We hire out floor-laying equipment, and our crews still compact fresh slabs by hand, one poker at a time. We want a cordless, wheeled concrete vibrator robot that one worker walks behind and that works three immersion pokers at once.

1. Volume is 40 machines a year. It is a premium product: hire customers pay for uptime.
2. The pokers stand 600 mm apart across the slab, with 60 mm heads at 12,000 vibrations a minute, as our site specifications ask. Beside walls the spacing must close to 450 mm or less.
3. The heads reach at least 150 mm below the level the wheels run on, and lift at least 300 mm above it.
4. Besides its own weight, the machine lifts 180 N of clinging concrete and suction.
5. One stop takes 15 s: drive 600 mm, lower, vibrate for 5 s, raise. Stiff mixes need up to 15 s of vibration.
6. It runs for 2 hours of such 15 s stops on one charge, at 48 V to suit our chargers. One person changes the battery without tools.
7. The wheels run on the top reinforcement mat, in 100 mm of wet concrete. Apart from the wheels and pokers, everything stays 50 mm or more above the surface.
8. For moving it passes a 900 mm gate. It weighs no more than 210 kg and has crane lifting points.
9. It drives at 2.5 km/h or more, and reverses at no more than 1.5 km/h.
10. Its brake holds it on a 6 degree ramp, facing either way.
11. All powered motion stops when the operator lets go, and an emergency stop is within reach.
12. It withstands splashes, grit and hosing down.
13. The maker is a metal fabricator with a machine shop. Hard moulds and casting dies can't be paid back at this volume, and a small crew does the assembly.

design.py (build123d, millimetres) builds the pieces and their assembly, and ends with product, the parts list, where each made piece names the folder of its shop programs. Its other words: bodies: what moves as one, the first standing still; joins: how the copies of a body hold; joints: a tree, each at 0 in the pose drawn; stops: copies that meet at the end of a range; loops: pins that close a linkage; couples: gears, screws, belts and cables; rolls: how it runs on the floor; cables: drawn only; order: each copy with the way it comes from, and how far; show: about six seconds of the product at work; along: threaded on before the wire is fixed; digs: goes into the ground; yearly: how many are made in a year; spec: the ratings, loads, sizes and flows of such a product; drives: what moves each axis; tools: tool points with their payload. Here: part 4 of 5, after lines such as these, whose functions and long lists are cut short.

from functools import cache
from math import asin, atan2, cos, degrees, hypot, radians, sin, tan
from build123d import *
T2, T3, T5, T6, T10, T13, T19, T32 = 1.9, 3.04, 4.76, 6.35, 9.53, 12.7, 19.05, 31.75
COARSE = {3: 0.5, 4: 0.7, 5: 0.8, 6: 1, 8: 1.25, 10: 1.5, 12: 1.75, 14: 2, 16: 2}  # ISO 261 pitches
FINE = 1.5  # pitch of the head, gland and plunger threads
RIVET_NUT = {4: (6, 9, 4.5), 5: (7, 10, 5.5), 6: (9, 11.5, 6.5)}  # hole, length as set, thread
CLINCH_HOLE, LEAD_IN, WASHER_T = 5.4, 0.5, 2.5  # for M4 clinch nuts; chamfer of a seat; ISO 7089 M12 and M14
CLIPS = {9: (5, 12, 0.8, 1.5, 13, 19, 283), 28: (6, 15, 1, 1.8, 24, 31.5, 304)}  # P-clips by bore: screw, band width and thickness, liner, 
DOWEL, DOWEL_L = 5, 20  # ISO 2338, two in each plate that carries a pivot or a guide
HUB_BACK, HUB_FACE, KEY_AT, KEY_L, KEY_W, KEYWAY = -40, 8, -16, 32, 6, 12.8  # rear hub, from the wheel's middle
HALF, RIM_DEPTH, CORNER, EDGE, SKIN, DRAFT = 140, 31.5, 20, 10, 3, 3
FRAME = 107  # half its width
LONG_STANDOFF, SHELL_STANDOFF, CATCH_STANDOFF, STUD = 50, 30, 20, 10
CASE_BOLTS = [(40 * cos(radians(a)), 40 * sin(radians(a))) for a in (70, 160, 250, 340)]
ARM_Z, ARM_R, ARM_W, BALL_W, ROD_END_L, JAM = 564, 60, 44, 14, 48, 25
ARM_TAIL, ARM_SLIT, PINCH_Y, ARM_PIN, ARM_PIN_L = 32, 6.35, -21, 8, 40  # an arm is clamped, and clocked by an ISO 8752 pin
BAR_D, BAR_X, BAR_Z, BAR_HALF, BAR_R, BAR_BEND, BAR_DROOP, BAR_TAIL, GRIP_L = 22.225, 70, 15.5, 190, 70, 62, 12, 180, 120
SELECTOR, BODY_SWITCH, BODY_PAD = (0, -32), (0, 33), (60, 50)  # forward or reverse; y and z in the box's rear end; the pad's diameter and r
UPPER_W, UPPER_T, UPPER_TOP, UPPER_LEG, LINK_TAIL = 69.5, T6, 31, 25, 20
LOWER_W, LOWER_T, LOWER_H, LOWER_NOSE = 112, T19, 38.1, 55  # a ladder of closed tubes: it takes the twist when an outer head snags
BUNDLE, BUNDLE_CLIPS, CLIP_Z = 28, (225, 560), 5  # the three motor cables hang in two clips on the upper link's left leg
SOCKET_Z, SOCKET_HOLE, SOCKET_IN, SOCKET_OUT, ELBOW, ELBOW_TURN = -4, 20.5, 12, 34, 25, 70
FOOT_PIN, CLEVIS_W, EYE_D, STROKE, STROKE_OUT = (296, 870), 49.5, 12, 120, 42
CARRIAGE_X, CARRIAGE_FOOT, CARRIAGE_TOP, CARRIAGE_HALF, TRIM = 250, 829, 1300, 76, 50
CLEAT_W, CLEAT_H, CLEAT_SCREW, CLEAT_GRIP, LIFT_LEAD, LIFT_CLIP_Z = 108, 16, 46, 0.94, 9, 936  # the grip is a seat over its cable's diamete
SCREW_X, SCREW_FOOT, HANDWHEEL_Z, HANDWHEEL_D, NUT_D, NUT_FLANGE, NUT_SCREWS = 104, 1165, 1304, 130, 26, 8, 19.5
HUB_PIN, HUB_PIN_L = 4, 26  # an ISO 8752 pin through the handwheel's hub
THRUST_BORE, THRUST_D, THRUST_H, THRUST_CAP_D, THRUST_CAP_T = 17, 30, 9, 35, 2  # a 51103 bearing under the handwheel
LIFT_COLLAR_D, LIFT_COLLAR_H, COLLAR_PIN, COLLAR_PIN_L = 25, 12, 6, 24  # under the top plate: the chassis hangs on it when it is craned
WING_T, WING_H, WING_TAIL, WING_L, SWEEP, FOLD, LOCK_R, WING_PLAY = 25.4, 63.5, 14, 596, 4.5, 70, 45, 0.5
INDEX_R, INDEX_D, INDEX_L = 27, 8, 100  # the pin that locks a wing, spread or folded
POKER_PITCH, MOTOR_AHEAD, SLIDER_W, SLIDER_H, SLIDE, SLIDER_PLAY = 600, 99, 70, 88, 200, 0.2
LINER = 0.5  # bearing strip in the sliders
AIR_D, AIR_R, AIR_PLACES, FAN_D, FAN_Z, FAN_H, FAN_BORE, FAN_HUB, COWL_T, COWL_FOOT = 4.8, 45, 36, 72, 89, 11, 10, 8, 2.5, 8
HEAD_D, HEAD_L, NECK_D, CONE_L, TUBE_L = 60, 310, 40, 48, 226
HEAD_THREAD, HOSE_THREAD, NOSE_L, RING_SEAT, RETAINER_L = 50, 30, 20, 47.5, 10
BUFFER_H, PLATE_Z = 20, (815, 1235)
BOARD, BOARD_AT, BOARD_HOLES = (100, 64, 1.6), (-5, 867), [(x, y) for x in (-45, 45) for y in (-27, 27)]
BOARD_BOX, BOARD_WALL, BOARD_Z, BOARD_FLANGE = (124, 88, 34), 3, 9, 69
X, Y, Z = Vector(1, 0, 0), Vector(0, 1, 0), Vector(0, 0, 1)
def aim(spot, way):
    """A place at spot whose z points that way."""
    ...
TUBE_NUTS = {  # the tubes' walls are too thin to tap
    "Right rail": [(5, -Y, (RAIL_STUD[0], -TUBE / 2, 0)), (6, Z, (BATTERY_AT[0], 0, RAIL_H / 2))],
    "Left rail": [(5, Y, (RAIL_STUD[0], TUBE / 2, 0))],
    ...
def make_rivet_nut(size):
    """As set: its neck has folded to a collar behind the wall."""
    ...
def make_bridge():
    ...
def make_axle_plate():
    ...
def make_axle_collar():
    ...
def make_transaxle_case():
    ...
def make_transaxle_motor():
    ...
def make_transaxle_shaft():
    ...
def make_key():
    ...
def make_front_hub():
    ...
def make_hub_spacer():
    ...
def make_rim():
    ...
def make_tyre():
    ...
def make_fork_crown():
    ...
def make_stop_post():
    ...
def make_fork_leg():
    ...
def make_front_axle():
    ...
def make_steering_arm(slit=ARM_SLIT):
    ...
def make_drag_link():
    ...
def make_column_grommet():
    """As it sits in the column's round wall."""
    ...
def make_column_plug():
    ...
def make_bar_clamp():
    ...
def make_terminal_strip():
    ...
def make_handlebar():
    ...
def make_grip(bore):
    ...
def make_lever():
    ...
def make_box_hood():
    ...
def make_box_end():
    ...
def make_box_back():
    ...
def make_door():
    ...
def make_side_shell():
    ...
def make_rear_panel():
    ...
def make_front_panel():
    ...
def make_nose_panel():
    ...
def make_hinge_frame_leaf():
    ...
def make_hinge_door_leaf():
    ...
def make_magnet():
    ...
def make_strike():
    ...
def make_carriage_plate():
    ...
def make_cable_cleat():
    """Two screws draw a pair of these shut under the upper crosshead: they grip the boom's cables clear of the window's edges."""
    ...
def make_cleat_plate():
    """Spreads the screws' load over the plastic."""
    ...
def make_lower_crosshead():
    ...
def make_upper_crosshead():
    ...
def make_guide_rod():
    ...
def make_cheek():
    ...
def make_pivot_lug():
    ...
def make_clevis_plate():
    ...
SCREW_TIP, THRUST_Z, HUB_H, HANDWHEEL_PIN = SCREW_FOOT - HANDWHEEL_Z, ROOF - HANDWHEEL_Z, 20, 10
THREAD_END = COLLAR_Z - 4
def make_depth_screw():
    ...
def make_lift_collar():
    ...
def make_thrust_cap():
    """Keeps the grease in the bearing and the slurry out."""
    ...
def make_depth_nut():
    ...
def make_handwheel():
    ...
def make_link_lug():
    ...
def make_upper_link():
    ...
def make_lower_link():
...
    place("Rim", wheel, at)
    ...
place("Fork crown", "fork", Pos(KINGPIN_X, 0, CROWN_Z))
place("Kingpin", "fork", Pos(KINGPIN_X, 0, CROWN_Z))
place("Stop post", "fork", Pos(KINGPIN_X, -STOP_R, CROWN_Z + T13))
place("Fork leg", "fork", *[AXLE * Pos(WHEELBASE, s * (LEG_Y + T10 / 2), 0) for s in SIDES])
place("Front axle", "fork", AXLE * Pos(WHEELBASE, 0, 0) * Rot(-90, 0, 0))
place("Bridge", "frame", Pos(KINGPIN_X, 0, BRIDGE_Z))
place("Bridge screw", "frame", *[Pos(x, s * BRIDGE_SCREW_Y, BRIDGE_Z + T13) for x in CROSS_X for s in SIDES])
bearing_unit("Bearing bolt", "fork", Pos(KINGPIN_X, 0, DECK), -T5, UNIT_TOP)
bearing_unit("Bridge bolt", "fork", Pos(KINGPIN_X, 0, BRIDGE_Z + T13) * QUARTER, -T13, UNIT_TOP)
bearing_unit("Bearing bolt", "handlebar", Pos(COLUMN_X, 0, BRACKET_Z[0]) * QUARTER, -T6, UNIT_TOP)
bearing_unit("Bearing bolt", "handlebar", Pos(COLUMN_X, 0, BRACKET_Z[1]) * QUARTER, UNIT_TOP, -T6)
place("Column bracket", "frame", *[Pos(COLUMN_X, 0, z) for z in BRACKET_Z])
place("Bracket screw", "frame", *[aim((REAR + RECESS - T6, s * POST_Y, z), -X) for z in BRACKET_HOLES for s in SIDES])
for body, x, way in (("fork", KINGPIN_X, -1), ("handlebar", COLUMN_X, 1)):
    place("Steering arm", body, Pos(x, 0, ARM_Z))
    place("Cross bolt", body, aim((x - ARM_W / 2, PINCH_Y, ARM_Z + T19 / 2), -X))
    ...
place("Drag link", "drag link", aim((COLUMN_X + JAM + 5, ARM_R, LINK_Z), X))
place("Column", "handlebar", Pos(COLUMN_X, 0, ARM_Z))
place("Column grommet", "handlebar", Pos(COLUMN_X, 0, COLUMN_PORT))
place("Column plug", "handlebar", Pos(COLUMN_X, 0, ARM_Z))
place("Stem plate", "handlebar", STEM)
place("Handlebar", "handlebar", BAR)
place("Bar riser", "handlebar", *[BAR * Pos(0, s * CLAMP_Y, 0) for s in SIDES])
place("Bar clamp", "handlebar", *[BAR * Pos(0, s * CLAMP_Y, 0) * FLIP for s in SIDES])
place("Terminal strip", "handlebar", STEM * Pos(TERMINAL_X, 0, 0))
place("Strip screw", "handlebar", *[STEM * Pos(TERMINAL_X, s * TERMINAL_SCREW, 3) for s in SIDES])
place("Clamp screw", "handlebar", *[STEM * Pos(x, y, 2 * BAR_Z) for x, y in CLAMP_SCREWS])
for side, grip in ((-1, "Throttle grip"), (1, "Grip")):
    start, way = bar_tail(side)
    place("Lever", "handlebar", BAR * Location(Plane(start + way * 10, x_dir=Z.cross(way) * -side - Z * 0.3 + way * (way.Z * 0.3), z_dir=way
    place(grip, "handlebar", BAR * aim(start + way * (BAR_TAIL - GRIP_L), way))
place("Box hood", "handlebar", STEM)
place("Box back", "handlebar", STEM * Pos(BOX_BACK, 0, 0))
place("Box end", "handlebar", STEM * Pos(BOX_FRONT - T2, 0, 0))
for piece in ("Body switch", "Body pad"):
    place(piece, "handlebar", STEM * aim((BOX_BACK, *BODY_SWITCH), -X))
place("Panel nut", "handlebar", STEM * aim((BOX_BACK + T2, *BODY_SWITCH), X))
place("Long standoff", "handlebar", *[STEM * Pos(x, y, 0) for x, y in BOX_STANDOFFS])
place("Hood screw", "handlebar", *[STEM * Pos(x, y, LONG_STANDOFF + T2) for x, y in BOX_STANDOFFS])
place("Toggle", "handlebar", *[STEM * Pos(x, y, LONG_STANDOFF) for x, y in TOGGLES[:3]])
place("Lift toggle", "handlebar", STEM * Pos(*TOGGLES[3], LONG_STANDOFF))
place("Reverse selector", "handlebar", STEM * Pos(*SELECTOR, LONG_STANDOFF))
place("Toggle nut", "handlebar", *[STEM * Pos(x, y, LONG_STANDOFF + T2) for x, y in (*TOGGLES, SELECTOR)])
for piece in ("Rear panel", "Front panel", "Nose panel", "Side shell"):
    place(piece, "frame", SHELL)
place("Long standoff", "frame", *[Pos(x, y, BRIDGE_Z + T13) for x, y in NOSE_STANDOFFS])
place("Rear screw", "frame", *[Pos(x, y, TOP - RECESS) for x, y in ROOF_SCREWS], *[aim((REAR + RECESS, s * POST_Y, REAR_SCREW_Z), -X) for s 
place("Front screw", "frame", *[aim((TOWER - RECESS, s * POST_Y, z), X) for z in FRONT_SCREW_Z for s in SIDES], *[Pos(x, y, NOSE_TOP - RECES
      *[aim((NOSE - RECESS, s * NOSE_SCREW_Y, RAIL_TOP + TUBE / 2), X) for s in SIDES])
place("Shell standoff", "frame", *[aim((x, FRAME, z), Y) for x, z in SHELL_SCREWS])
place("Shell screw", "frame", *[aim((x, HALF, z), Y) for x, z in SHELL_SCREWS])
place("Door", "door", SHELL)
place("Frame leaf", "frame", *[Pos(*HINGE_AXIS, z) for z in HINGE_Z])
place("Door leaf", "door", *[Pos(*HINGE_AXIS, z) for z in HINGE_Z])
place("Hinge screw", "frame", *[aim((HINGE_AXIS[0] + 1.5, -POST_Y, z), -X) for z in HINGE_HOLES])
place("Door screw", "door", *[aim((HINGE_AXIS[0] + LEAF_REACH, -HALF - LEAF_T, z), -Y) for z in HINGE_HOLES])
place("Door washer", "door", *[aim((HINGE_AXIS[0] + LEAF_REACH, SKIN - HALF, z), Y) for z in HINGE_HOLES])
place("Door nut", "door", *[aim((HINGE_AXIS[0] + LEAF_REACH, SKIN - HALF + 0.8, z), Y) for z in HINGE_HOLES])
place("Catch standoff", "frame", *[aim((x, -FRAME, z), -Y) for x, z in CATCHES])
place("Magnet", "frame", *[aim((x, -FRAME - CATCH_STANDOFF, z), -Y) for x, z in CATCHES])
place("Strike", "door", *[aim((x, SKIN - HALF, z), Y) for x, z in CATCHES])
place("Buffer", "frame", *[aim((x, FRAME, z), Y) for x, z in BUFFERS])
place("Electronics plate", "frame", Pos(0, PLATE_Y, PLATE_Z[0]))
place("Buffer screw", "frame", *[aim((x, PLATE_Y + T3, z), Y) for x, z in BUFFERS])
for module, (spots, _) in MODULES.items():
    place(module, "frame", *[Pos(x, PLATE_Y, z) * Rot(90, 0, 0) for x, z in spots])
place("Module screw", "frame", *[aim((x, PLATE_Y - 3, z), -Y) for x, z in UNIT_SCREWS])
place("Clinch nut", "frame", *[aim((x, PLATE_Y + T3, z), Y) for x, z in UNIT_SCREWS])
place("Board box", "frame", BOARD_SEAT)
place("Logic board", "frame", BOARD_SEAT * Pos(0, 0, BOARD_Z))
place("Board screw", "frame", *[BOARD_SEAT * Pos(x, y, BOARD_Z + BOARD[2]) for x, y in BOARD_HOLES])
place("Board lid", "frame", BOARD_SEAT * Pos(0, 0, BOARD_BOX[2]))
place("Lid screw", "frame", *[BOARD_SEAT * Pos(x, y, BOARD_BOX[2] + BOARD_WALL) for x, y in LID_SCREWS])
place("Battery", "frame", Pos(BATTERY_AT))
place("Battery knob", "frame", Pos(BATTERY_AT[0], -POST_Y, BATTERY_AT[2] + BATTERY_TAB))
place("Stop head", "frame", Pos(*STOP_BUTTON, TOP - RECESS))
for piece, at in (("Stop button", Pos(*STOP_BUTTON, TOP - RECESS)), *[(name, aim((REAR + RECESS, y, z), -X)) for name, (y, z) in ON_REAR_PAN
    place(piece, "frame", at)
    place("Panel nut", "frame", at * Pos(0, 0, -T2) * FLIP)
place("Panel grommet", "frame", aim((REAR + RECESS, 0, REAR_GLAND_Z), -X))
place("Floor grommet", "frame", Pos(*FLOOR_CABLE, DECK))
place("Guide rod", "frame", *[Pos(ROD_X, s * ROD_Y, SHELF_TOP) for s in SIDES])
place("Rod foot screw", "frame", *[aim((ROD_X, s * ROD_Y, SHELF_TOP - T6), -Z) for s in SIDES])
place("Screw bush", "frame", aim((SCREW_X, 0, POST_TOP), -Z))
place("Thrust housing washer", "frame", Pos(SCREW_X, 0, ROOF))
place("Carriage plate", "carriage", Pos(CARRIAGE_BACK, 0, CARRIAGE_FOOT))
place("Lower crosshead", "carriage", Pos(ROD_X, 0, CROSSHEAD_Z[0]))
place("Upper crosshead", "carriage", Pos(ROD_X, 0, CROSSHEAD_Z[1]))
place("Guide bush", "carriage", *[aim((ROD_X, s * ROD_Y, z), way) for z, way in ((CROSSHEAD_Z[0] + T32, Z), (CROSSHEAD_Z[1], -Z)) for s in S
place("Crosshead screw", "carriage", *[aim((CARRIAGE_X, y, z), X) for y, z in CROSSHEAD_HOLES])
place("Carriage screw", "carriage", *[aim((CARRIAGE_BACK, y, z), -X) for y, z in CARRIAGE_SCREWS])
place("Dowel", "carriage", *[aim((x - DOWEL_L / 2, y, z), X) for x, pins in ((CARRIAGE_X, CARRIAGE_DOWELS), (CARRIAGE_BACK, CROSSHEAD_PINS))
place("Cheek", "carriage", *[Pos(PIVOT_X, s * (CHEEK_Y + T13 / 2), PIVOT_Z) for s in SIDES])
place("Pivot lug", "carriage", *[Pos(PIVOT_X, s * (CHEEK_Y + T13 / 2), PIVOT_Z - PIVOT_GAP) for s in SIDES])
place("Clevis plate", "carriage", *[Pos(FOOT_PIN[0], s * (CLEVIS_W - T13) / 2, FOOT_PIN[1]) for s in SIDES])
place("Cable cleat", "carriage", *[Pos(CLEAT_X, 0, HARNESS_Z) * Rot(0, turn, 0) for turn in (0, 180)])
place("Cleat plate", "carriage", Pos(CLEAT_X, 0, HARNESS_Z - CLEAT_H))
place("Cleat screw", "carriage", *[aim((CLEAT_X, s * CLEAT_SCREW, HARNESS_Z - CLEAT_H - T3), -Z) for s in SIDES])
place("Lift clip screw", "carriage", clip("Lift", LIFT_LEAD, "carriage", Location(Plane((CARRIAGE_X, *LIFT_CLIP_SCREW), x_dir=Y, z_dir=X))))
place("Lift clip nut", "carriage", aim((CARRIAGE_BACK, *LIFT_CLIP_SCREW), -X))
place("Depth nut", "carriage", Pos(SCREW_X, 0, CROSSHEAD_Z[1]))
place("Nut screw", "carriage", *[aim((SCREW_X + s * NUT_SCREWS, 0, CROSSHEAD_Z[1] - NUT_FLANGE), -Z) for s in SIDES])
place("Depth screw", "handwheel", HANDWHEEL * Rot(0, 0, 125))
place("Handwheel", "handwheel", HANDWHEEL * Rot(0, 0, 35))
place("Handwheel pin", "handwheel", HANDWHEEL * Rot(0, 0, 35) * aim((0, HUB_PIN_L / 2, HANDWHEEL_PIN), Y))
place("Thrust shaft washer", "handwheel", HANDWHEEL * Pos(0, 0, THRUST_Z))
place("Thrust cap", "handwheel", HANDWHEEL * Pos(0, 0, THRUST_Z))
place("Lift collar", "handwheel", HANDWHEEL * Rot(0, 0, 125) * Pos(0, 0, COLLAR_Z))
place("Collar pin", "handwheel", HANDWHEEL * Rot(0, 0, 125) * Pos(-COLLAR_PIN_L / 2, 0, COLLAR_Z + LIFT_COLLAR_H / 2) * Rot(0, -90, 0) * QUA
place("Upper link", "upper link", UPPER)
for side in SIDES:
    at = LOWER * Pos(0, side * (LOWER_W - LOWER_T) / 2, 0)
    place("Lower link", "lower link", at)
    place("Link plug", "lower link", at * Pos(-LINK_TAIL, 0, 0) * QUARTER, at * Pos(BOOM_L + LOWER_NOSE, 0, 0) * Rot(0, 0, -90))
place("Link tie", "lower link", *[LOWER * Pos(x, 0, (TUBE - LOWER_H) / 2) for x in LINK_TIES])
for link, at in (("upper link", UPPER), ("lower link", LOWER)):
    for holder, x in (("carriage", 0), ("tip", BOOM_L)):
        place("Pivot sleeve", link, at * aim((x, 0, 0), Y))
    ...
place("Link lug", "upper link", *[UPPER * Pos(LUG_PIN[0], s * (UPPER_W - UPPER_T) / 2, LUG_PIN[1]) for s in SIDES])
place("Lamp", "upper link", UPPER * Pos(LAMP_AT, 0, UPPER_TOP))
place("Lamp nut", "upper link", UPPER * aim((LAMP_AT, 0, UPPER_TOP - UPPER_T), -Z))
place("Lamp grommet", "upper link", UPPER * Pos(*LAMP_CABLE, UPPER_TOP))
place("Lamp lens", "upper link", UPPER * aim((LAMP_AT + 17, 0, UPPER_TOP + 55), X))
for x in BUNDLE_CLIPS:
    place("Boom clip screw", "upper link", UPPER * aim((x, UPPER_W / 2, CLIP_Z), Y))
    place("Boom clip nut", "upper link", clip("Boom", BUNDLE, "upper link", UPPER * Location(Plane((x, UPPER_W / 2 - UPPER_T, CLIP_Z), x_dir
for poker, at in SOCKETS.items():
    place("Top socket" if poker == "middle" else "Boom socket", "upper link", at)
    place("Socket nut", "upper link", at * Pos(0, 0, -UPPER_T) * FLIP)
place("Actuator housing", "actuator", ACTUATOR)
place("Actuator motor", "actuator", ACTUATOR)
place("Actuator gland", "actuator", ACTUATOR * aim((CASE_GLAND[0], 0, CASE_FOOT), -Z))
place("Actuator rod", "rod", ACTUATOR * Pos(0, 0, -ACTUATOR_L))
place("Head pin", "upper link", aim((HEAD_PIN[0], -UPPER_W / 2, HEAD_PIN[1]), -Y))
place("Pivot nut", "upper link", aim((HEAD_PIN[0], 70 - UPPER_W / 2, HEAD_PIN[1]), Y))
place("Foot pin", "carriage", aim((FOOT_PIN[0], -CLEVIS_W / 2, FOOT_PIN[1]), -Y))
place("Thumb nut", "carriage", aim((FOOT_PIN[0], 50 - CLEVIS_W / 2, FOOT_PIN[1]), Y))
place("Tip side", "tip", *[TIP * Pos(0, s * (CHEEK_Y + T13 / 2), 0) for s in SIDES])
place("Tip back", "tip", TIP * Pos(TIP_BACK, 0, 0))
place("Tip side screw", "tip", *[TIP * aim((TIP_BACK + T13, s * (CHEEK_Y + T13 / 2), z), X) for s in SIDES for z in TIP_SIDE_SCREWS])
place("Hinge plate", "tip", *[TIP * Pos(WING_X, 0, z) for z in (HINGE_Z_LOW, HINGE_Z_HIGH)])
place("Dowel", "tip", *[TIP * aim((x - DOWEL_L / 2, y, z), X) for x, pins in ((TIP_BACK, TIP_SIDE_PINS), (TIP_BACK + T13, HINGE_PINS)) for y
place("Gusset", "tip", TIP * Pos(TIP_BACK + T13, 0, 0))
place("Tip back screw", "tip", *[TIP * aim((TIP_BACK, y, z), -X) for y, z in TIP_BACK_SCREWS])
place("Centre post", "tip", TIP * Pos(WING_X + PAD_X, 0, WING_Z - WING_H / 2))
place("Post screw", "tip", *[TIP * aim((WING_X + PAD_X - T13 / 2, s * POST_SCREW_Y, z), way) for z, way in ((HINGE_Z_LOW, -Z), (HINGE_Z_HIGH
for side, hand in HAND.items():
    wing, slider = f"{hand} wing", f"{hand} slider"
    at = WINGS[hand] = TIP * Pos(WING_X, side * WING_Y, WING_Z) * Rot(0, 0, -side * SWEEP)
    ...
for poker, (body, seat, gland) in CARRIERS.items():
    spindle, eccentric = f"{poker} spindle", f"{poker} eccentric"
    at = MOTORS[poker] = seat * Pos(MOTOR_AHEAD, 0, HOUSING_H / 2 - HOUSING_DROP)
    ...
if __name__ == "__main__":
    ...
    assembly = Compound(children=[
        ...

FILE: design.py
        *copies("Axle plate", make_axle_plate()),  # Axle plate
        *copies("Fork crown", make_fork_crown()),  # Fork crown
        *copies("Fork leg", make_fork_leg()),  # Fork leg
        *copies("Front axle", make_front_axle()),  # Front axle
        *copies("Stop post", make_stop_post()),  # Stop post
        *copies("Steering arm", make_steering_arm()),  # Steering arm
        *copies("Drag link", make_drag_link()),  # Drag link
        *copies("Front hub", make_front_hub()),  # Front hub
        *copies("Hub spacer", make_hub_spacer()),  # Hub spacer
        *copies("Handlebar", make_handlebar()),  # Handlebar
        *copies("Bridge", make_bridge()),  # Bridge
        *copies("Axle collar", make_axle_collar()),  # Axle collar
        *copies("Bar clamp", make_bar_clamp()),  # Bar clamp
        *copies("Carriage plate", make_carriage_plate()),  # Carriage plate
        *copies("Lower crosshead", make_lower_crosshead()),  # Lower crosshead
        *copies("Upper crosshead", make_upper_crosshead()),  # Upper crosshead
        *copies("Cheek", make_cheek()),  # Cheek
        *copies("Pivot lug", make_pivot_lug()),  # Pivot lug
        *copies("Tip side", make_tip_side()),  # Tip side
        *copies("Tip back", make_tip_back()),  # Tip back
        *copies("Hinge plate", make_hinge_plate()),  # Hinge plate
        *copies("Centre post", make_centre_post()),  # Centre post
        *copies("Gusset", make_gusset()),  # Gusset
        *copies("Wing", make_wing()),  # Wing
        *copies("Wing insert", make_wing_insert()),  # Wing insert
        *copies("Slider", make_slider()),  # Slider
        *copies("Slider back", make_slider_back()),  # Slider back

        *copies("Motor mount", make_motor_mount()),  # Motor mount
        *copies("Coupling housing", make_coupling_housing()),  # Coupling housing
        *copies("End shield", make_end_shield()),  # End shield
        *copies("Motor can", make_motor_can()),  # Motor can
        *copies("Fan cowl", make_fan_cowl()),  # Fan cowl
        *copies("Clevis plate", make_clevis_plate()),  # Clevis plate
        *copies("Pivot sleeve", make_pivot_sleeve()),  # Pivot sleeve
        *copies("Upper link", make_upper_link()),  # Upper link
        *copies("Link lug", make_link_lug()),  # Link lug
        *copies("Lower link", make_lower_link()),  # Lower link
        *copies("Link tie", make_link_tie()),  # Link tie
        *copies("Box hood", make_box_hood()),  # Box hood
        *copies("Box end", make_box_end()),  # Box end
        *copies("Box back", make_box_back()),  # Box back
        *copies("Rear panel", make_rear_panel()),  # Rear panel
        *copies("Front panel", make_front_panel()),  # Front panel
        *copies("Nose panel", make_nose_panel()),  # Nose panel
        *copies("Electronics plate", make_electronics_plate()),  # Electronics plate
        *copies("Door", make_door()),  # Door
        *copies("Side shell", make_side_shell()),  # Side shell
        *copies("Depth screw", make_depth_screw()),  # Depth screw
        *copies("Lift collar", make_lift_collar()),  # Lift collar
        *copies("Thrust cap", make_thrust_cap()),  # Thrust cap
        *copies("Boom pin", make_boom_pin()),  # Boom pin
        *copies("Depth nut", make_depth_nut()),  # Depth nut
        *copies("Mount pad", make_mount_pad()),  # Mount pad
        *copies("Cable cleat", make_cable_cleat()),  # Cable cleat
        *copies("Cleat plate", make_cleat_plate()),  # Cleat plate
        *copies("Motor shaft", make_motor_shaft()),  # Motor shaft
        *copies("Eccentric", make_eccentric()),  # Eccentric
        *copies("Seal retainer", make_seal_retainer()),  # Seal retainer
        *copies("Head cone", make_head_cone()),  # Head cone
        *copies("Head tube", make_head_tube()),  # Head tube
        *copies("Head tip", make_head_tip()),  # Head tip
        *copies("Logic board", make_logic_board()),  # Logic board
        *copies("Transaxle case", make_transaxle_case()),  # Transaxle case
        *copies("Transaxle motor", make_transaxle_motor()),  # Transaxle motor
        *copies("Transaxle shaft", make_transaxle_shaft()),  # Transaxle shaft
        *copies("Key", make_key()),  # Key
        *copies("Tyre", make_tyre()),  # Tyre
        *copies("Rim", make_rim()),  # Rim
        *copies("Hub washer", make_ring(28, 10.5, 4)),  # Hub washer
        *copies("Hub seal", make_lip_seal(25, 42)),  # Hub seal
        *copies("Head seal", make_lip_seal(20, 35)),  # Head seal
        *copies("Bearing unit housing", make_unit_housing()),  # Bearing unit housing
        *copies("Bearing unit ring", make_unit_ring()),  # Bearing unit ring
        *copies("Rod end", make_rod_end()),  # Rod end
        *copies("Rod end ball", make_rod_end_ball()),  # Rod end ball
        *copies("Lever", make_lever()),  # Lever
        *copies("Throttle grip", make_grip(BAR_D)),  # Throttle grip
        *copies("Grip", make_grip(21.6)),  # Grip
        *copies("Column plug", make_column_plug()),  # Column plug
        *copies("Boom socket", make_boom_socket()),  # Boom socket
        *copies("Top socket", make_top_socket()),  # Top socket
        *copies("Toggle", make_toggle()),  # Toggle
        *copies("Toggle nut", make_panel_nut(12, 14, 2.5)),  # Toggle nut
        *copies("Long standoff", make_standoff(5, LONG_STANDOFF)),  # Long standoff
        *copies("Shell standoff", make_standoff(5, SHELL_STANDOFF)),  # Shell standoff
        *copies("Catch standoff", make_standoff(5, CATCH_STANDOFF)),  # Catch standoff
        *copies("Rivet nut M4", make_rivet_nut(4)),  # Rivet nut M4
        *copies("Rivet nut M5", make_rivet_nut(5)),  # Rivet nut M5
        *copies("Rivet nut M6", make_rivet_nut(6)),  # Rivet nut M6
        *copies("Column grommet", make_column_grommet()),  # Column grommet
        *copies("Shell screw", make_shell_screw()),  # Shell screw
        *copies("Lift toggle", make_toggle()),  # Lift toggle
        *copies("Reverse selector", make_toggle()),  # Reverse selector
        *copies("Body switch", make_panel_unit(11, 22)),  # Body switch
        *copies("Body pad", make_body_pad()),  # Body pad
        *copies("Socket nut", make_panel_nut(20, 24, 4)),  # Socket nut
        *copies("Frame leaf", make_hinge_frame_leaf()),  # Frame leaf
        *copies("Door leaf", make_hinge_door_leaf()),  # Door leaf
        *copies("Magnet", make_magnet()),  # Magnet
        *copies("Strike", make_strike()),  # Strike
        *copies("Buffer", make_buffer()),  # Buffer
        *copies("Vibrator controller", make_module("Vibrator controller", 8)),  # Vibrator controller
        *copies("Travel controller", make_module("Travel controller", 8)),  # Travel controller
        *copies("Converter", make_module("Converter", 7)),  # Converter
        *copies("Actuator driver", make_module("Actuator driver")),  # Actuator driver
        *copies("Contactor", make_module("Contactor")),  # Contactor
        *copies("Precharger", make_module("Precharger", rows=2)),  # Precharger
        *copies("Fuse block", make_module("Fuse block", rows=2)),  # Fuse block
        *copies("Board box", make_board_box()),  # Board box
        *copies("Board lid", make_board_lid()),  # Board lid
        *copies("Battery", make_battery()),  # Battery
        *copies("Battery knob", make_star_knob(32, 6, 20)),  # Battery knob
        *copies("Slider knob", make_star_knob(32, 6, 16)),  # Slider knob
        *copies("Wing knob", make_star_knob(50, 10, 40)),  # Wing knob
        *copies("Stop button", make_panel_unit(11, 47)),  # Stop button
        *copies("Stop head", make_stop_head()),  # Stop head
        *copies("Key switch", make_panel_unit(16, 47)),  # Key switch
        *copies("Start button", make_panel_unit(10, 47)),  # Start button
        *copies("Battery gauge", make_panel_unit(5, 28)),  # Battery gauge
        *copies("Panel nut", make_panel_nut(22, 27, 5)),  # Panel nut
        *copies("Panel grommet", make_grommet(10, 5.2, T2)),  # Panel grommet
        *copies("Floor grommet", make_grommet(20.5, 13.2, T5)),  # Floor grommet
        *copies("Guide rod", make_guide_rod()),  # Guide rod
        *copies("Screw bush", make_bush(16, 18, 10, 24, 1)),  # Screw bush
        *copies("Thrust housing washer", make_ring(THRUST_D, THRUST_BORE + 1, 2.8)),  # Thrust housing washer
        *copies("Thrust shaft washer", make_shaft_washer()),  # Thrust shaft washer
        *copies("Pivot bush", make_bush(16, 18, 12, 24, 1)),  # Pivot bush
        *copies("Guide bush", make_bush(20, 23, 21.5, 30, 1.5)),  # Guide bush
        *copies("Handwheel", make_handwheel()),  # Handwheel
        *copies("Lamp", make_lamp()),  # Lamp
        *copies("Lamp lens", make_lamp_lens()),  # Lamp lens
        *copies("Gland", make_gland()),  # Gland
        *copies("Actuator housing", make_actuator_housing()),  # Actuator housing
        *copies("Actuator motor", make_actuator_motor()),  # Actuator motor
        *copies("Actuator gland", make_actuator_gland()),  # Actuator gland
        *copies("Actuator rod", make_actuator_rod()),  # Actuator rod
        *copies("Head pin", make_shoulder_screw(70)),  # Head pin
        *copies("Foot pin", make_shoulder_screw(50)),  # Foot pin
        *copies("Wing pin", make_shoulder_screw(90)),  # Wing pin
        *copies("Thumb nut", make_thumb_nut()),  # Thumb nut
        *copies("Wing cap", make_tube_plug(WING_T, WING_H, 5, 10)),  # Wing cap
        *copies("Link plug", make_tube_plug(LOWER_T, LOWER_H, 3, 7)),  # Link plug
        *copies("Lock pin", make_lock_pin()),  # Lock pin
        *copies("Slot liner", make_slot_liner()),  # Slot liner
        *copies("Back liner", make_back_liner()),  # Back liner
        *copies("Stator", make_stator()),  # Stator
        *copies("Rotor", make_rotor()),  # Rotor
        *copies("Fan", make_fan()),  # Fan
        *copies("Wave washer", make_wave_washer()),  # Wave washer
        *copies("Plunger body", make_plunger_body()),  # Plunger body
        *copies("Plunger knob", make_plunger_knob()),  # Plunger knob
        *copies("Ferrule", make_ferrule()),  # Ferrule
        *copies("Hose", make_hose()),  # Hose
        *copies("Terminal strip", make_terminal_strip()),  # Terminal strip
        *copies("Lamp grommet", make_grommet(10, 5.2, UPPER_T)),  # Lamp grommet
        *copies("Core socket", make_core_socket()),  # Core socket
        *copies("Cuff", make_cuff()),  # Cuff
        *copies("Axle bolt", make_hex_bolt(8, 16)),  # Axle bolt
        *copies("Strap bolt", make_hex_bolt(8, 20)),  # Strap bolt
        *copies("Case bolt", make_hex_bolt(8, 20)),  # Case bolt
        *copies("Wheel bolt", make_hex_bolt(10, 20)),  # Wheel bolt
        *copies("Hub bolt", make_hex_bolt(10, 25)),  # Hub bolt
        *copies("Bearing bolt", make_hex_bolt(14, 45)),  # Bearing bolt
        *copies("Bridge bolt", make_hex_bolt(14, 50)),  # Bridge bolt
        *copies("Cross bolt", make_hex_bolt(8, 55)),  # Cross bolt
        *copies("Link bolt", make_hex_bolt(10, 45)),  # Link bolt
        *copies("Bridge screw", make_cap_screw(6, 25)),  # Bridge screw
        *copies("Bracket screw", make_cap_screw(6, 20)),  # Bracket screw
        *copies("Cleat screw", make_cap_screw(6, 45)),  # Cleat screw
        *copies("Clamp screw", make_cap_screw(6, 25)),  # Clamp screw
        *copies("Strip screw", make_cap_screw(4, 8)),  # Strip screw
        *copies("Grub screw", make_set_screw(6, 6)),  # Grub screw
        *copies("Rod foot screw", make_cap_screw(8, 20)),  # Rod foot screw
        *copies("Crosshead screw", make_cap_screw(8, 30)),  # Crosshead screw
        *copies("Carriage screw", make_cap_screw(6, 25)),  # Carriage screw
        *copies("Nut screw", make_cap_screw(6, 25)),  # Nut screw
        *copies("Tip back screw", make_cap_screw(6, 25)),  # Tip back screw
        *copies("Post screw", make_cap_screw(5, 25)),  # Post screw
        *copies("Stop screw", make_cap_screw(5, 10)),  # Stop screw
        *copies("Slider screw", make_cap_screw(5, 16)),  # Slider screw
        *copies("Can screw", make_cap_screw(5, 20)),  # Can screw
        *copies("Cowl screw", make_cap_screw(3, 16)),  # Cowl screw
        *copies("Module screw", make_cap_screw(4, 8)),  # Module screw
        *copies("Board screw", make_cap_screw(3, 6)),  # Board screw
        *copies("Lid screw", make_cap_screw(3, 10)),  # Lid screw
        *copies("Hood screw", make_button_screw(5, 10)),  # Hood screw
        *copies("Rear screw", make_button_screw(5, 12)),  # Rear screw
        *copies("Front screw", make_button_screw(5, 12)),  # Front screw
        *copies("Hinge screw", make_button_screw(4, 20)),  # Hinge screw
        *copies("Door screw", make_button_screw(4, 12)),  # Door screw
        *copies("Buffer screw", make_button_screw(6, 8)),  # Buffer screw
        *copies("Tip side screw", make_sunk_screw(6, 25)),  # Tip side screw
        *copies("Mount screw", make_sunk_screw(6, 25)),  # Mount screw
        *copies("Housing screw", make_sunk_screw(6, 20)),  # Housing screw
        *copies("Shield screw", make_sunk_screw(5, 25)),  # Shield screw
        *copies("Bearing nut", make_lock_nut(14)),  # Bearing nut
        *copies("Pin nut", make_lock_nut(12)),  # Pin nut
        *copies("Cross nut", make_lock_nut(8)),  # Cross nut
        *copies("Lamp nut", make_lock_nut(8)),  # Lamp nut
        *copies("Link nut", make_lock_nut(10)),  # Link nut
        *copies("Pivot nut", make_lock_nut(10)),  # Pivot nut
        *copies("Stub nut", make_lock_nut(16)),  # Stub nut
        *copies("Door nut", make_lock_nut(4)),  # Door nut
        *copies("Jam nut", make_panel_nut(10, 16, 5)),  # Jam nut
        *copies("Stub washer", make_ring(30, 17, 3)),  # Stub washer
        *copies("Bearing washer", make_ring(28, 15, WASHER_T)),  # Bearing washer
        *copies("Pin washer", make_ring(24, 13, WASHER_T)),  # Pin washer
        *copies("Wing washer", make_ring(20, 10.5, 2)),  # Wing washer
        *copies("Door washer", make_ring(9, 4.3, 0.8)),  # Door washer
        *copies("Clinch nut", make_clinch_nut()),  # Clinch nut
        *copies("Lift clip band", make_clip_band(LIFT_LEAD)),  # Lift clip band
        *copies("Lift clip liner", make_clip_liner(LIFT_LEAD)),  # Lift clip liner
        *copies("Lift clip washer", make_ring(10, 5.3, 1)),  # Lift clip washer
        *copies("Lift clip screw", make_button_screw(5, 25)),  # Lift clip screw
        *copies("Lift clip nut", make_lock_nut(5)),  # Lift clip nut
        *copies("Boom clip band", make_clip_band(BUNDLE)),  # Boom clip band
        *copies("Boom clip liner", make_clip_liner(BUNDLE)),  # Boom clip liner
        *copies("Boom clip washer", make_ring(12, 6.4, 1.6)),  # Boom clip washer
        *copies("Boom clip screw", make_button_screw(6, 20)),  # Boom clip screw
        *copies("Boom clip nut", make_lock_nut(6)),  # Boom clip nut
        *copies("Handwheel pin", make_spring_pin(HUB_PIN, HUB_PIN_L)),  # Handwheel pin
        *copies("Dowel", make_dowel(DOWEL, DOWEL_L)),  # Dowel
        *copies("Arm pin", make_spring_pin(ARM_PIN, ARM_PIN_L)),  # Arm pin
        *copies("Collar pin", make_spring_pin(COLLAR_PIN, COLLAR_PIN_L)),  # Collar pin
        *copies("O-ring", make_o_ring()),  # O-ring
        *copies("Inner ring 6001", make_inner_ring("6001")),  # Inner ring 6001
        *copies("Outer ring 6001", make_outer_ring("6001")),  # Outer ring 6001
        *copies("Inner ring 6002", make_inner_ring("6002")),  # Inner ring 6002
        *copies("Outer ring 6002", make_outer_ring("6002")),  # Outer ring 6002
        *copies("Inner ring 6004", make_inner_ring("6004")),  # Inner ring 6004
        *copies("Outer ring 6004", make_outer_ring("6004")),  # Outer ring 6004
        *copies("Inner ring 6204", make_inner_ring("6204")),  # Inner ring 6204
        *copies("Outer ring 6204", make_outer_ring("6204")),  # Outer ring 6204
    ])

STEEL, S355, ALLOY, ALUMINIUM, SHEET, ACETAL = "mild steel S235", "structural steel S355", "alloy steel 42CrMo4", "aluminium 6061-T6", "aluminium 5052-H32", "acetal (POM)"
BLACK, GREY, PALE, ZINC, BLACK_ZINC, ANODISED = "#1e1e20 paint", "#8a8c8e paint", "#b4b6b2 paint", "zinc steel", "#1e1e20 zinc steel", "anodised aluminium"
MADE = {
    (STEEL, BLACK): ["Floor plate", "Right rail", "Left rail", "Right rear post", "Left rear post", "Right front post", "Left front post", "Top rail", "Cross bar", "Top plate",
        "Shelf", "Battery tray", "Upright", "Axle web", "Axle tie", "Axle strap", "Column bracket"],
    (STEEL, BLACK_ZINC): ["Stem plate", "Bar riser", "Cleat plate"],
    (S355, BLACK): ["Rear hub"],
    (S355, BLACK_ZINC): ["Column"],
    (S355, GREY): ["Stub axle"],
    (ALLOY, GREY): ["Kingpin"],
    (STEEL, GREY): ["Axle plate", "Fork crown", "Fork leg", "Front axle", "Stop post"],
    (S355, ZINC): ["Steering arm", "Drag link"],
    (STEEL, "#c8a040 zinc steel"): ["Hub spacer"],
    (STEEL, "#c8202a paint"): ["Handlebar"],
    (ALUMINIUM, ANODISED): ["Front hub", "Bridge", "Axle collar", "Bar clamp", "Carriage plate", "Lower crosshead", "Upper crosshead", "Cheek", "Pivot lug", "Tip side", "Tip back",
        "Hinge plate", "Centre post", "Gusset", "Wing", "Wing insert", "Slider", "Slider back", "Motor mount", "Coupling housing"],
    (ALUMINIUM, "#23262e paint"): ["End shield", "Motor can"],
    ("PA12", "#23262e plastic"): ["Fan cowl"],
    (ALUMINIUM, BLACK): ["Clevis plate"],
    (ALUMINIUM, "black anodised aluminium"): ["Mount pad"],
    (ALUMINIUM, PALE): ["Pivot sleeve", "Lower link", "Link tie"],
    (SHEET, PALE): ["Upper link", "Link lug", "Box hood", "Box end", "Box back"],
    (SHEET, BLACK): ["Rear panel", "Front panel", "Nose panel"],
    (SHEET, "aluminium"): ["Electronics plate"],
    ("ASA", "#1e1e20 plastic"): ["Door", "Side shell"],
    ("stainless steel 303", "stainless steel"): ["Depth screw", "Lift collar", "Thrust cap", "Boom pin"],
    ("phosphor bronze", "bronze"): ["Depth nut"],
    (ACETAL, "black plastic"): ["Cable cleat"],
    (ALLOY, "bright steel"): ["Motor shaft", "Eccentric", "Seal retainer"],
    (ALLOY, ZINC): ["Head cone", "Head tube", "Head tip"],
    ("FR4", "green"): ["Logic board"],
}
STANDARD = {
    "Axle bolt": "ISO4017 M8x16", "Strap bolt": "ISO4017 M8x20", "Case bolt": "ISO4017 M8x20", "Wheel bolt": "ISO4017 M10x20", "Hub bolt": "ISO4017 M10x25",
    "Bearing bolt": "ISO4017 M14x45", "Bridge bolt": "ISO4017 M14x50", "Cross bolt": "ISO4017 M8x55", "Link bolt": "ISO4017 M10x45", "Bridge screw": "ISO4762 M6x25",
    "Bracket screw": "ISO4762 M6x20", "Cleat screw": "ISO4762 M6x45", "Clamp screw": "ISO4762 M6x25", "Strip screw": "ISO4762 M4x8", "Grub screw": "ISO4026 M6x6",
    "Rod foot screw": "ISO4762 M8x20", "Crosshead screw": "ISO4762 M8x30", "Carriage screw": "ISO4762 M6x25", "Nut screw": "ISO4762 M6x25",
    "Tip back screw": "ISO4762 M6x25", "Post screw": "ISO4762 M5x25", "Stop screw": "ISO4762 M5x10", "Slider screw": "ISO4762 M5x16", "Can screw": "ISO4762 M5x20",
    "Cowl screw": "ISO4762 M3x16", "Lid screw": "ISO4762 M3x10", "Bearing washer": "ISO7089 M14", "Pin washer": "ISO7089 M12",
    "Module screw": "ISO4762 M4x8", "Board screw": "ISO4762 M3x6", "Hood screw": "ISO7380 M5x10", "Rear screw": "ISO7380 M5x12", "Front screw": "ISO7380 M5x12",
    "Hinge screw": "ISO7380 M4x20", "Door screw": "ISO7380 M4x12", "Buffer screw": "ISO7380 M6x8", "Tip side screw": "ISO10642 M6x25", "Mount screw": "ISO10642 M6x25",
    "Housing screw": "ISO10642 M6x20", "Shield screw": "ISO10642 M5x25", "Bearing nut": "ISO7040 M14", "Pin nut": "ISO7040 M12", "Cross nut": "ISO7040 M8",
    "Lamp nut": "ISO7040 M8", "Link nut": "ISO7040 M10", "Pivot nut": "ISO7040 M10", "Stub nut": "ISO7040 M16", "Door nut": "ISO10511 M4", "Jam nut": "ISO4035 M10",
    "Stub washer": "ISO7089 M16", "Wing washer": "ISO7089 M10", "Door washer": "ISO7089 M4", "Clinch nut": "CLINCH M4",
    "Lift clip screw": "ISO7380 M5x25", "Lift clip washer": "ISO7089 M5", "Lift clip nut": "ISO7040 M5",
    "Boom clip screw": "ISO7380 M6x20", "Boom clip washer": "ISO7089 M6", "Boom clip nut": "ISO7040 M6",
    "Dowel": f"ISO2338 {DOWEL}x{DOWEL_L}", "O-ring": "ORING 47.5x2",
}


def thread(male, d, z0, z1, pitch=None, at=Pos()):
    return {"male": male, "d": d, "pitch": pitch or COARSE[d], "from": list((at * Pos(0, 0, z0)).position), "to": list((at * Pos(0, 0, z1)).position)}


def bought(name, material, finish, grams, *threads, **more):
    return {"bought": name, "material": material, "finish": finish, "grams": grams, **({"threads": list(threads)} if threads else {}), **more}


def standoff(d, length, grams):
    return bought(f"hexagon standoff M{d} x {length} + {STUD}, male and female", "zinc steel", ZINC, grams, thread(True, d, 0, -STUD), thread(False, d, length, length - 2 * d - 1))


def shoulder_screw(length, grams):
    return bought(f"shoulder screw 12 x {length}, M10, ISO 7379", "alloy steel 12.9, zinc flake coated", ZINC, grams, thread(True, 10, -length, -length - 16))


def star_knob(size, d, stud, grams):
    return bought(f"star knob {size} with M{d}x{stud} steel stud, DIN 6336", "zinc steel and pa6", "black plastic", grams, thread(True, d, 0, -stud))


TRANSAXLE = "sealed transaxle 48 V 800 W: brushless motor with Hall sensors, 60:1 gearbox, automatic locking differential, 24 V spring brake"
ACTUATOR_UNIT = f"electric linear actuator 24 V 18 A, 4000 N, 35 mm/s, stroke {STROKE}, 50% duty, ball screw with holding brake, built-in end switches, 2 x 2.5 mm2 lead in an M16 gland"
MOTOR_KIT = "frameless brushless motor 80 x 30, 48 V 1100 W, 12000 rpm, Hall sensors and thermistor"
FLEXIBLE_SHAFT = "flexible shaft 32 mm x 1 m: hose, ferrules and 12 mm wire core with sliding hexagon sockets"
WHEEL_UNIT, BEARING_UNIT = "pneumatic wheel 20x7-8, knobby tyre on steel rim, 4 x PCD 110", "oval flanged bearing unit UCFL205-16 with grub screws, shaft 25.4"
PLUNGER, ROD_END, HINGE = "index plunger M12x1.5, pin 6, travel 6, no rest position", "sealed spherical rod end SA10, M10 stud", "corner hinge 56 mm with 90 degree stop"
STOP, LAMP = "latching mushroom emergency stop, 22 mm, IP65, 2 NC, 60 V DC 3 A", "LED work lamp 24 V 10 W"
PALM_BUTTON = f"momentary palm button {BODY_PAD[0]} mm, 22 mm short body, IP67, 1 NC, with potted leads"
THRUST_BEARING, BOARD_CASE = "thrust ball bearing 51103, 17 x 30 x 9, greased", "flanged enclosure 124 x 88 x 37, IP67, with brass inserts and a gasketed lid with eight membrane cable entries"
PANEL_THREAD = thread(True, 22, -0.5, -13, FINE)
BOUGHT = {
    "Transaxle case": bought(TRANSAXLE, "aluminium and steel", "aluminium", 6400, *[thread(False, 8, 0, -16, at=aim((x, -FRAME - T6, z), Y)) for x, z in CASE_BOLTS]),
    "Transaxle motor": bought(TRANSAXLE, "steel and copper", "black paint", 5200),
    "Transaxle shaft": bought(TRANSAXLE, "steel", "bright steel", 350, thread(False, 10, HUB_FACE - 1, HUB_FACE - 25)),
    "Key": bought(f"parallel key DIN6885 A 6 x 6 x {KEY_L}, steel C45", "steel C45", "bright steel", 9),
    "Tyre": bought(WHEEL_UNIT, "rubber NR", "black rubber", 3700),
    "Rim": bought(WHEEL_UNIT, "steel", "black paint", 2100),
    "Hub washer": bought("heavy washer M10, 28 x 4, DIN 6340", "hardened zinc steel", ZINC, 17),
    "Hub seal": bought("rotary shaft seal 25 x 42 x 7, type AS, nbr", "rubber NBR", "black rubber", 11),
    "Head seal": bought("rotary shaft seal 20 x 35 x 7, type A, FKM", "rubber FKM", "black rubber", 9),
    "Bearing unit housing": bought(BEARING_UNIT, "cast iron", "black paint", 535),
    "Bearing unit ring": bought(BEARING_UNIT, "bearing steel 100Cr6", "bright steel", 86, *[thread(False, 6, -1.9, -6, at=grub) for grub in GRUBS]),
    "Rod end": bought(ROD_END, "zinc steel", ZINC, 37, thread(True, 10, 19, ROD_END_L, at=Rot(0, 90, 0))),
    "Rod end ball": bought(ROD_END, "bearing steel", "chrome", 17),
    "Lever": bought("clamp-on handlebar lever with changeover switch, for 22.2 bar", "aluminium", "aluminium", 140),
    "Throttle grip": bought("clamp-on twist grip throttle with Hall sensor 5 V, for 22.2 bar", "rubber", "black rubber", 110),
    "Grip": bought("handlebar grip for 22.2 bar", "rubber", "black rubber", 60),
    **{name: bought(f"toggle switch M12, {kind}, SPDT, 10 A, IP67, with potted leads", "brass and phenolic", "black", 28, thread(True, 12, 0, 12, 0.75))
       for name, kind in (("Toggle", "on-on"), ("Lift toggle", "(on)-off-(on), sprung to the middle"), ("Reverse selector", "on-on, pull to unlock"))},
    "Body switch": bought(PALM_BUTTON, "pa6", "black plastic", 22, PANEL_THREAD), "Body pad": bought(PALM_BUTTON, "pa6", "black plastic", 24),
    **{f"{name} clip {part}": bought(f"P-clip {bore} mm, band {CLIPS[bore][1]} wide, rubber-lined steel, M{CLIPS[bore][0]} at {CLIPS[bore][4]} from its middle", material, finish, grams, **more)
       for name, bore, band, liner in (("Lift", LIFT_LEAD, 5.2, 1), ("Boom", BUNDLE, 17, 3.8))
       for part, material, finish, grams, more in (("band", "zinc steel", BLACK_ZINC, band, {}), ("liner", "rubber", "black rubber", liner, {"flexible": True}))},
    **{f"Rivet nut M{size}": bought(f"blind rivet nut M{size}, knurled, small countersunk head, sheet 2-4, steel", "zinc steel", ZINC, grams, thread(False, size, threaded - length, -length), set=True)
       for (size, (_, length, threaded)), grams in zip(RIVET_NUT.items(), (1.2, 1.8, 3.8))},
    **{f"{which} ring {size}": bought(f"sealed deep groove ball bearing {size}-{kind}", "bearing steel 100Cr6", "bright steel", grams)
       for size, (kind, *masses) in SEALED.items() for which, grams in zip(("Inner", "Outer"), masses)},
    "Shell screw": bought("low-head shoulder screw 6 x 3, M5, head 10", "zinc steel", ZINC, 3.4, thread(True, 5, -SKIN, -SKIN - 8)),
    "Column grommet": bought("rubber grommet for a 10 hole", "rubber", "black rubber", 0.8),
    "Socket nut": bought("locknut M20x1.5", "brass", "nickel", 6, thread(False, 20, 0, 4, FINE)),
    "Terminal strip": bought("gel-filled terminal block, 12 ways, 1.5 mm2, IP68, with screw flanges", "pa6 and brass", "grey plastic", 26),
    "Lamp grommet": bought("rubber grommet for a 10 hole", "rubber", "black rubber", 0.8),
    "Toggle nut": bought("panel nut M12x0.75", "brass", "nickel", 1.5, thread(False, 12, 0, 2.5, 0.75)),
    "Long standoff": standoff(5, LONG_STANDOFF, 21), "Shell standoff": standoff(5, SHELL_STANDOFF, 12),
    "Catch standoff": standoff(5, CATCH_STANDOFF, 8),
    "Frame leaf": bought(HINGE, "zinc", "black paint", 80), "Door leaf": bought(HINGE, "zinc", "black paint", 40),
    "Magnet": bought("ferrite pot magnet 20 x 7 with M5 stud, 3 kg", "steel and ferrite", "nickel", 13, thread(True, 5, 0, -8)),
    "Strike": bought("steel strike disc 24 x 3 for a magnetic catch", "zinc steel", ZINC, 11),
    "Buffer": bought("rubber buffer mount 20 x 20 M6, stud 18 mm and tapped hole", "rubber NR and steel", "black rubber", 18, thread(True, 6, 0, -18), thread(False, 6, BUFFER_H, BUFFER_H - 7)),
    "Vibrator controller": bought("brushless motor controller 48 V, 35 A, 80 A peak, with soft start, potted, IP67", "aluminium", "aluminium", 620),
    "Travel controller": bought("brushless traction controller 48 V, 20 A, 50 A peak, with brake output and a reverse speed limit, potted, IP67", "aluminium", "aluminium", 500),
    "Converter": bought("DC-DC converter 48 V to 24 V 30 A with remote on, potted, IP67", "aluminium", "aluminium", 520),
    "Actuator driver": bought("reversing DC motor driver 24 V 30 A with soft start and current limit, potted, IP67", "potted plastic", "black plastic", 140),
    "Contactor": bought("sealed contactor 48 V 250 A, 48 V coil, with auxiliary contact, IP67", "pa6 and copper", "black plastic", 450),
    "Precharger": bought("precharge and contactor controller 48 V: 22 ohm, bus voltage check, time-out, weld check, start input and ready output, potted, IP67", "potted plastic", "black plastic", 110),
    "Fuse block": bought("sealed fuse box 58 V: 150 A slow main fuse and seven branch fuses, IP67", "pa6 and copper", "black plastic", 380),
    "Board box": bought(BOARD_CASE, "PC", "grey plastic", 105, *[thread(False, 3, BOARD_Z, BOARD_Z - 6, at=Pos(x, y)) for x, y in BOARD_HOLES],
                        *[thread(False, 3, BOARD_BOX[2], BOARD_BOX[2] - 10, at=Pos(x, y)) for x, y in LID_SCREWS]),
    "Board lid": bought(BOARD_CASE, "PC", "grey plastic", 42),
    "Battery": bought("lithium-ion battery pack 48 V 90 Ah (13S18P 21700), 150 A, 300 A peak, with BMS protection, thermistor and booted SB175 plug", "cells in an aluminium case", "dark grey paint", 22000),
    "Battery knob": star_knob(32, 6, 20, 18), "Slider knob": star_knob(32, 6, 16, 17), "Wing knob": star_knob(50, 10, 40, 68),
    "Stop button": bought(STOP, "pa6", "black plastic", 40, PANEL_THREAD), "Stop head": bought(STOP, "pa6", "red plastic", 9),
    "Key switch": bought("on-off ignition key switch, 22 mm, IP65, 60 V DC 3 A", "pa6 and zinc", "chrome", 60, PANEL_THREAD),
    "Start button": bought("momentary push button, 22 mm, IP65, 1 NO, 60 V DC 3 A", "pa6", "green plastic", 35, PANEL_THREAD),
    "Battery gauge": bought("panel voltmeter 22 mm, 12 to 60 V", "pa6", "black plastic", 20, PANEL_THREAD),
    "Panel nut": bought("panel nut M22x1.5", "pa6", "grey plastic", 3, thread(False, 22, 0, 5, FINE)),
    "Panel grommet": bought("rubber grommet for a 10 hole", "rubber", "black rubber", 1), "Floor grommet": bought("rubber grommet for a 20.5 hole", "rubber", "black rubber", 3),
    "Guide rod": bought("hardened and ground linear shaft 20 h6, hard chromed, tapped M8 at one end", "hardened shaft steel", "chrome", 1125, thread(False, 8, 0, 20)),
    **{name: bought(f"flanged plain bush 16 x 18 x {length}, flange 24, plastic", "filled pa6 with solid lubricant", "dark grey plastic", 1.2) for name, length in (("Screw bush", 10), ("Pivot bush", 12))},
    "Thrust housing washer": bought(THRUST_BEARING, "bearing steel 100Cr6", "bright steel", 9.6), "Thrust shaft washer": bought(THRUST_BEARING, "bearing steel 100Cr6", "bright steel", 16.4),
    "Arm pin": bought(f"slotted spring pin ISO 8752 {ARM_PIN} x {ARM_PIN_L}, heavy duty, 42.76 kN", "spring steel", "oiled spring steel", 8.9),
    "Handwheel pin": bought(f"slotted spring pin ISO 8752 {HUB_PIN} x {HUB_PIN_L}, heavy duty, 11.24 kN", "spring steel", "oiled spring steel", 1.5),
    "Collar pin": bought(f"slotted spring pin ISO 8752 {COLLAR_PIN} x {COLLAR_PIN_L}, heavy duty, 26.04 kN", "spring steel", "oiled spring steel", 3.1),
    "Lock pin": bought(f"detent pin {INDEX_D} x {INDEX_L} with knob, stainless, 30 kN double shear", "stainless steel", "stainless steel", 66),
    **{name: bought(f"bearing strip {SLIDER_W} x {LINER}, nylon with MoS2", "filled pa6 with solid lubricant", "dark grey plastic", grams) for name, grams in (("Slot liner", 4.7), ("Back liner", 2.4))},
    "Guide bush": bought("flanged composite bush 20 x 23 x 21.5, flange 30", "mild steel strip with sintered bronze and PTFE lining", "tin-plated steel", 19.6),
    "Handwheel": bought("spoked handwheel 130 with crank handle, bore 12", "aluminium", "aluminium", 330),
    "Lamp": bought(LAMP, "aluminium", "black paint", 190, thread(True, 8, 0, -16)), "Lamp lens": bought(LAMP, "PC", "smoked clear", 7),
    "Gland": bought("cable gland M20x1.5 for 10 to 14 mm", "pa6", "black plastic", 12, thread(True, 20, 0, -9, FINE)),
    **{name: bought(f"keyed bulkhead connector M20x1.5 with its {plug} plug, 3 power and 6 signal poles, 45 A, 80 A peak, IP67", "pa6 and brass", "black plastic", grams, thread(True, 20, 0, -SOCKET_IN, FINE))
       for name, plug, grams in (("Boom socket", "straight", 42), ("Top socket", "angled", 52))},
    "Actuator housing": bought(ACTUATOR_UNIT, "aluminium and steel", "aluminium", 1700), "Actuator motor": bought(ACTUATOR_UNIT, "steel, copper and pa6", "black plastic", 1900),
    "Actuator rod": bought(ACTUATOR_UNIT, "stainless steel", "chrome", 700), "Actuator gland": bought(ACTUATOR_UNIT, "brass", "nickel", 30),
    "Head pin": shoulder_screw(70, 88), "Foot pin": shoulder_screw(50, 70), "Wing pin": shoulder_screw(90, 106),
    "Thumb nut": bought("thumb nut M10 with locking insert", "pa6 and steel", "#d8452a plastic", 30, thread(False, 10, 0, 20)),
    "Wing cap": bought("tube plug 25.4 x 63.5", "LDPE", "black plastic", 10), "Column plug": bought("round tube plug 25.4", "LDPE", "black plastic", 2.5),
    "Link plug": bought(f"tube plug {LOWER_T} x {LOWER_H}", "LDPE", "grey plastic", 4),
    "Stator": bought(MOTOR_KIT, "laminated silicon steel and copper", "copper", 900), "Rotor": bought(MOTOR_KIT, "steel and NdFeB", "dark steel", 290),
    "Fan": bought(f"radial motor fan {FAN_D} x {FAN_H}, bore {FAN_BORE}, balanced for 15000 rpm", "aluminium", "aluminium", 26),
    "Wave washer": bought("wave spring washer for bearing 6001, 27.6 x 23 x 0.3, 40 N", "spring steel", "bright steel", 0.43, flexible=True),
    "Plunger body": bought(PLUNGER, "steel", "blackened steel", 16, thread(True, 12, -1, -20, FINE)), "Plunger knob": bought(PLUNGER, "steel pin with a pa6 knob", "black", 16),
    "Ferrule": bought(FLEXIBLE_SHAFT, "steel", "chrome", 520), "Hose": bought(FLEXIBLE_SHAFT, "rubber on a steel coil", "black rubber", 1100),
    "Core socket": bought(FLEXIBLE_SHAFT, "steel", "bright steel", 42),
    "Cuff": bought(FLEXIBLE_SHAFT, "steel", "dark steel", 150, thread(True, HOSE_THREAD, 0, -17, FINE)),
}
THREADS = {  # between made pieces
    "Depth screw": [thread(True, 16, SCREW_TIP, THREAD_END)], "Depth nut": [thread(False, 16, -NUT_FLANGE, 16)],
    "Head cone": [thread(True, HEAD_THREAD, -CONE_L - 3, -CONE_L - 16, FINE), thread(False, HOSE_THREAD, 0, -20, FINE)],
    "Head tip": [thread(True, HEAD_THREAD, TIP_SHOULDER + 3, TIP_SHOULDER + 16, FINE)],
    "Head tube": [thread(False, HEAD_THREAD, z + way * 3, z + way * 16, FINE) for z, way in ((-CONE_L, -1), (TIP_SHOULDER, 1))],
}
PIECES = {
    **{name: {"folder": name.lower().replace(" ", "_"), "material": material, "finish": finish, **({"threads": THREADS[name]} if name in THREADS else {})}
       for (material, finish), names in MADE.items() for name in names},
    **BOUGHT,
    **{name: {"bought": size} for name, size in STANDARD.items()},
}
BODIES = {}

for piece, places in PLACES.items():
    for number, (body, _) in enumerate(places, 1):
        BODIES.setdefault(body, []).append(f"{piece}-{number}")


def spot(at, *offset):
    return list((at * Pos(*offset)).position)


def heading(at, way=Z):
    return list((at * Pos(way)).position - at.position)


def where(copy):
    piece, _, number = copy.rpartition("-")
    return PLACES[piece][int(number) - 1][1]


def paired(first, second, how):
    """Joins the copies of two pieces, shared out evenly."""
    a, b = [each(p) if isinstance(p, str) else p for p in (first, second)]
    most = max(len(a), len(b))
    return [[a[k * len(a) // most], b[k * len(b) // most], how] for k in range(most)]


POSTS = [f"{hand} {end} post-1" for hand in ("Right", "Left") for end in ("rear", "front")]
RAILS = ["Right rail-1", "Left rail-1"]
RIVETED = [(tube, f"Rivet nut M{size}") for tube, nuts in TUBE_NUTS.items() for size, _, _ in nuts]
# Steel is MAG welded, aluminium TIG. Every screw without a lock nut goes in with medium threadlocker; the threads of cone, tip and cuff
# take a locking sealant, and each motor can a liquid gasket on its shield. The cans are heated to take their stators.
JOINS = [
    *[[f"{nut}-{[n for _, n in RIVETED[:k + 1]].count(nut)}", f"{tube}-1", "stake"] for k, (tube, nut) in enumerate(RIVETED)],
    *paired(each("Rivet nut M5", "left wing", "right wing"), "Wing", "stake"),
    *paired("Clinch nut", "Electronics plate", "press"), *paired(each("Dowel", "carriage"), "Carriage plate", "press"), *paired(each("Dowel", "tip"), "Tip back", "press"),
    *paired("Arm pin", "Steering arm", "press"), *paired("Steering arm", ["Kingpin-1", "Column-1"], "clamp"), *paired("Collar pin", "Lift collar", "press"),
    *paired(RAILS, "Floor plate", "weld"), *paired(RAILS, POSTS, "weld"), *paired(POSTS, "Top plate", "weld"), *paired(POSTS, "Top rail", "weld"), *paired("Top rail", "Top plate", "weld"),
    *paired(POSTS[1::2], "Shelf", "weld"), *paired(RAILS, "Battery tray", "weld"),
    *[[bar, rail, "weld"] for bar in each("Cross bar") for rail in RAILS],
    *paired("Upright", "Floor plate", "weld"), *paired("Upright", "Axle web", "weld"), *paired("Upright", "Axle tie", "weld"),
    *paired("Fork leg", "Fork crown", "weld"), *paired("Fork leg", "Front axle", "weld"), *paired("Stub axle", "Front axle", "weld"), *paired("Kingpin", "Fork crown", "weld"), *paired("Stop post", "Fork crown", "weld"),
    *paired("Column", "Stem plate", "weld"), *paired("Bar riser", "Stem plate", "weld"), *paired(["Box end-1", "Box back-1"], "Box hood", "weld"),
    *paired("Link lug", "Upper link", "weld"), *paired(each("Pivot sleeve", "upper link"), "Upper link", "weld"),
    *[[across, rail, "weld"] for across in each("Link tie") + each("Pivot sleeve", "lower link") for rail in each("Lower link")], *paired("Link plug", "Lower link", "press"),
    *paired("Handwheel pin", "Depth screw", "press"), *paired("Wing cap", "Wing", "press"), *paired("Column plug", "Column", "press"),
    *paired("Pivot bush", "Pivot sleeve", "press"), *paired("Guide bush", ["Lower crosshead-1", "Upper crosshead-1"], "press"), *paired("Screw bush", "Top plate", "press"),
    *paired("Outer ring 6004", "Front hub", "press"), *paired("Hub seal", "Front hub", "press"), *paired("Head seal", "Seal retainer", "press"),
    *paired("Outer ring 6204", "Head tube", "press"), *paired("Seal retainer", "Head tube", "press"),
    *paired("Inner ring 6001", "Motor shaft", "press"), *paired("Inner ring 6002", "Motor shaft", "press"), *paired("Fan", "Motor shaft", "press"), *paired("Stator", "Motor can", "press"),
    *paired("Ferrule", "Hose", "crimp"), *paired("Rotor", "Motor shaft", "glue"), *paired("Strike", "Door", "glue"), *paired("Slot liner", "Slider", "glue"), *paired("Back liner", "Slider back", "glue"),
    *paired("Lever", "Handlebar", "clamp"), *paired("Throttle grip", "Handlebar", "clamp"), *paired("Grip", "Handlebar", "press"),
    *paired("Bar clamp", "Handlebar", "clamp"), *paired("Panel grommet", "Rear panel", "snap"), *paired("Floor grommet", "Floor plate", "snap"),
    *paired("Lamp grommet", "Upper link", "snap"), *paired("Column grommet", "Column", "snap"),
]


def joint(name, kind, on, moves, at, axis, **more):
    return {"name": name, "type": kind, "on": on, "moves": moves, "at": list(at), "axis": list(axis), **more}


TRIM_TURN = 360 * TRIM / COARSE[16]
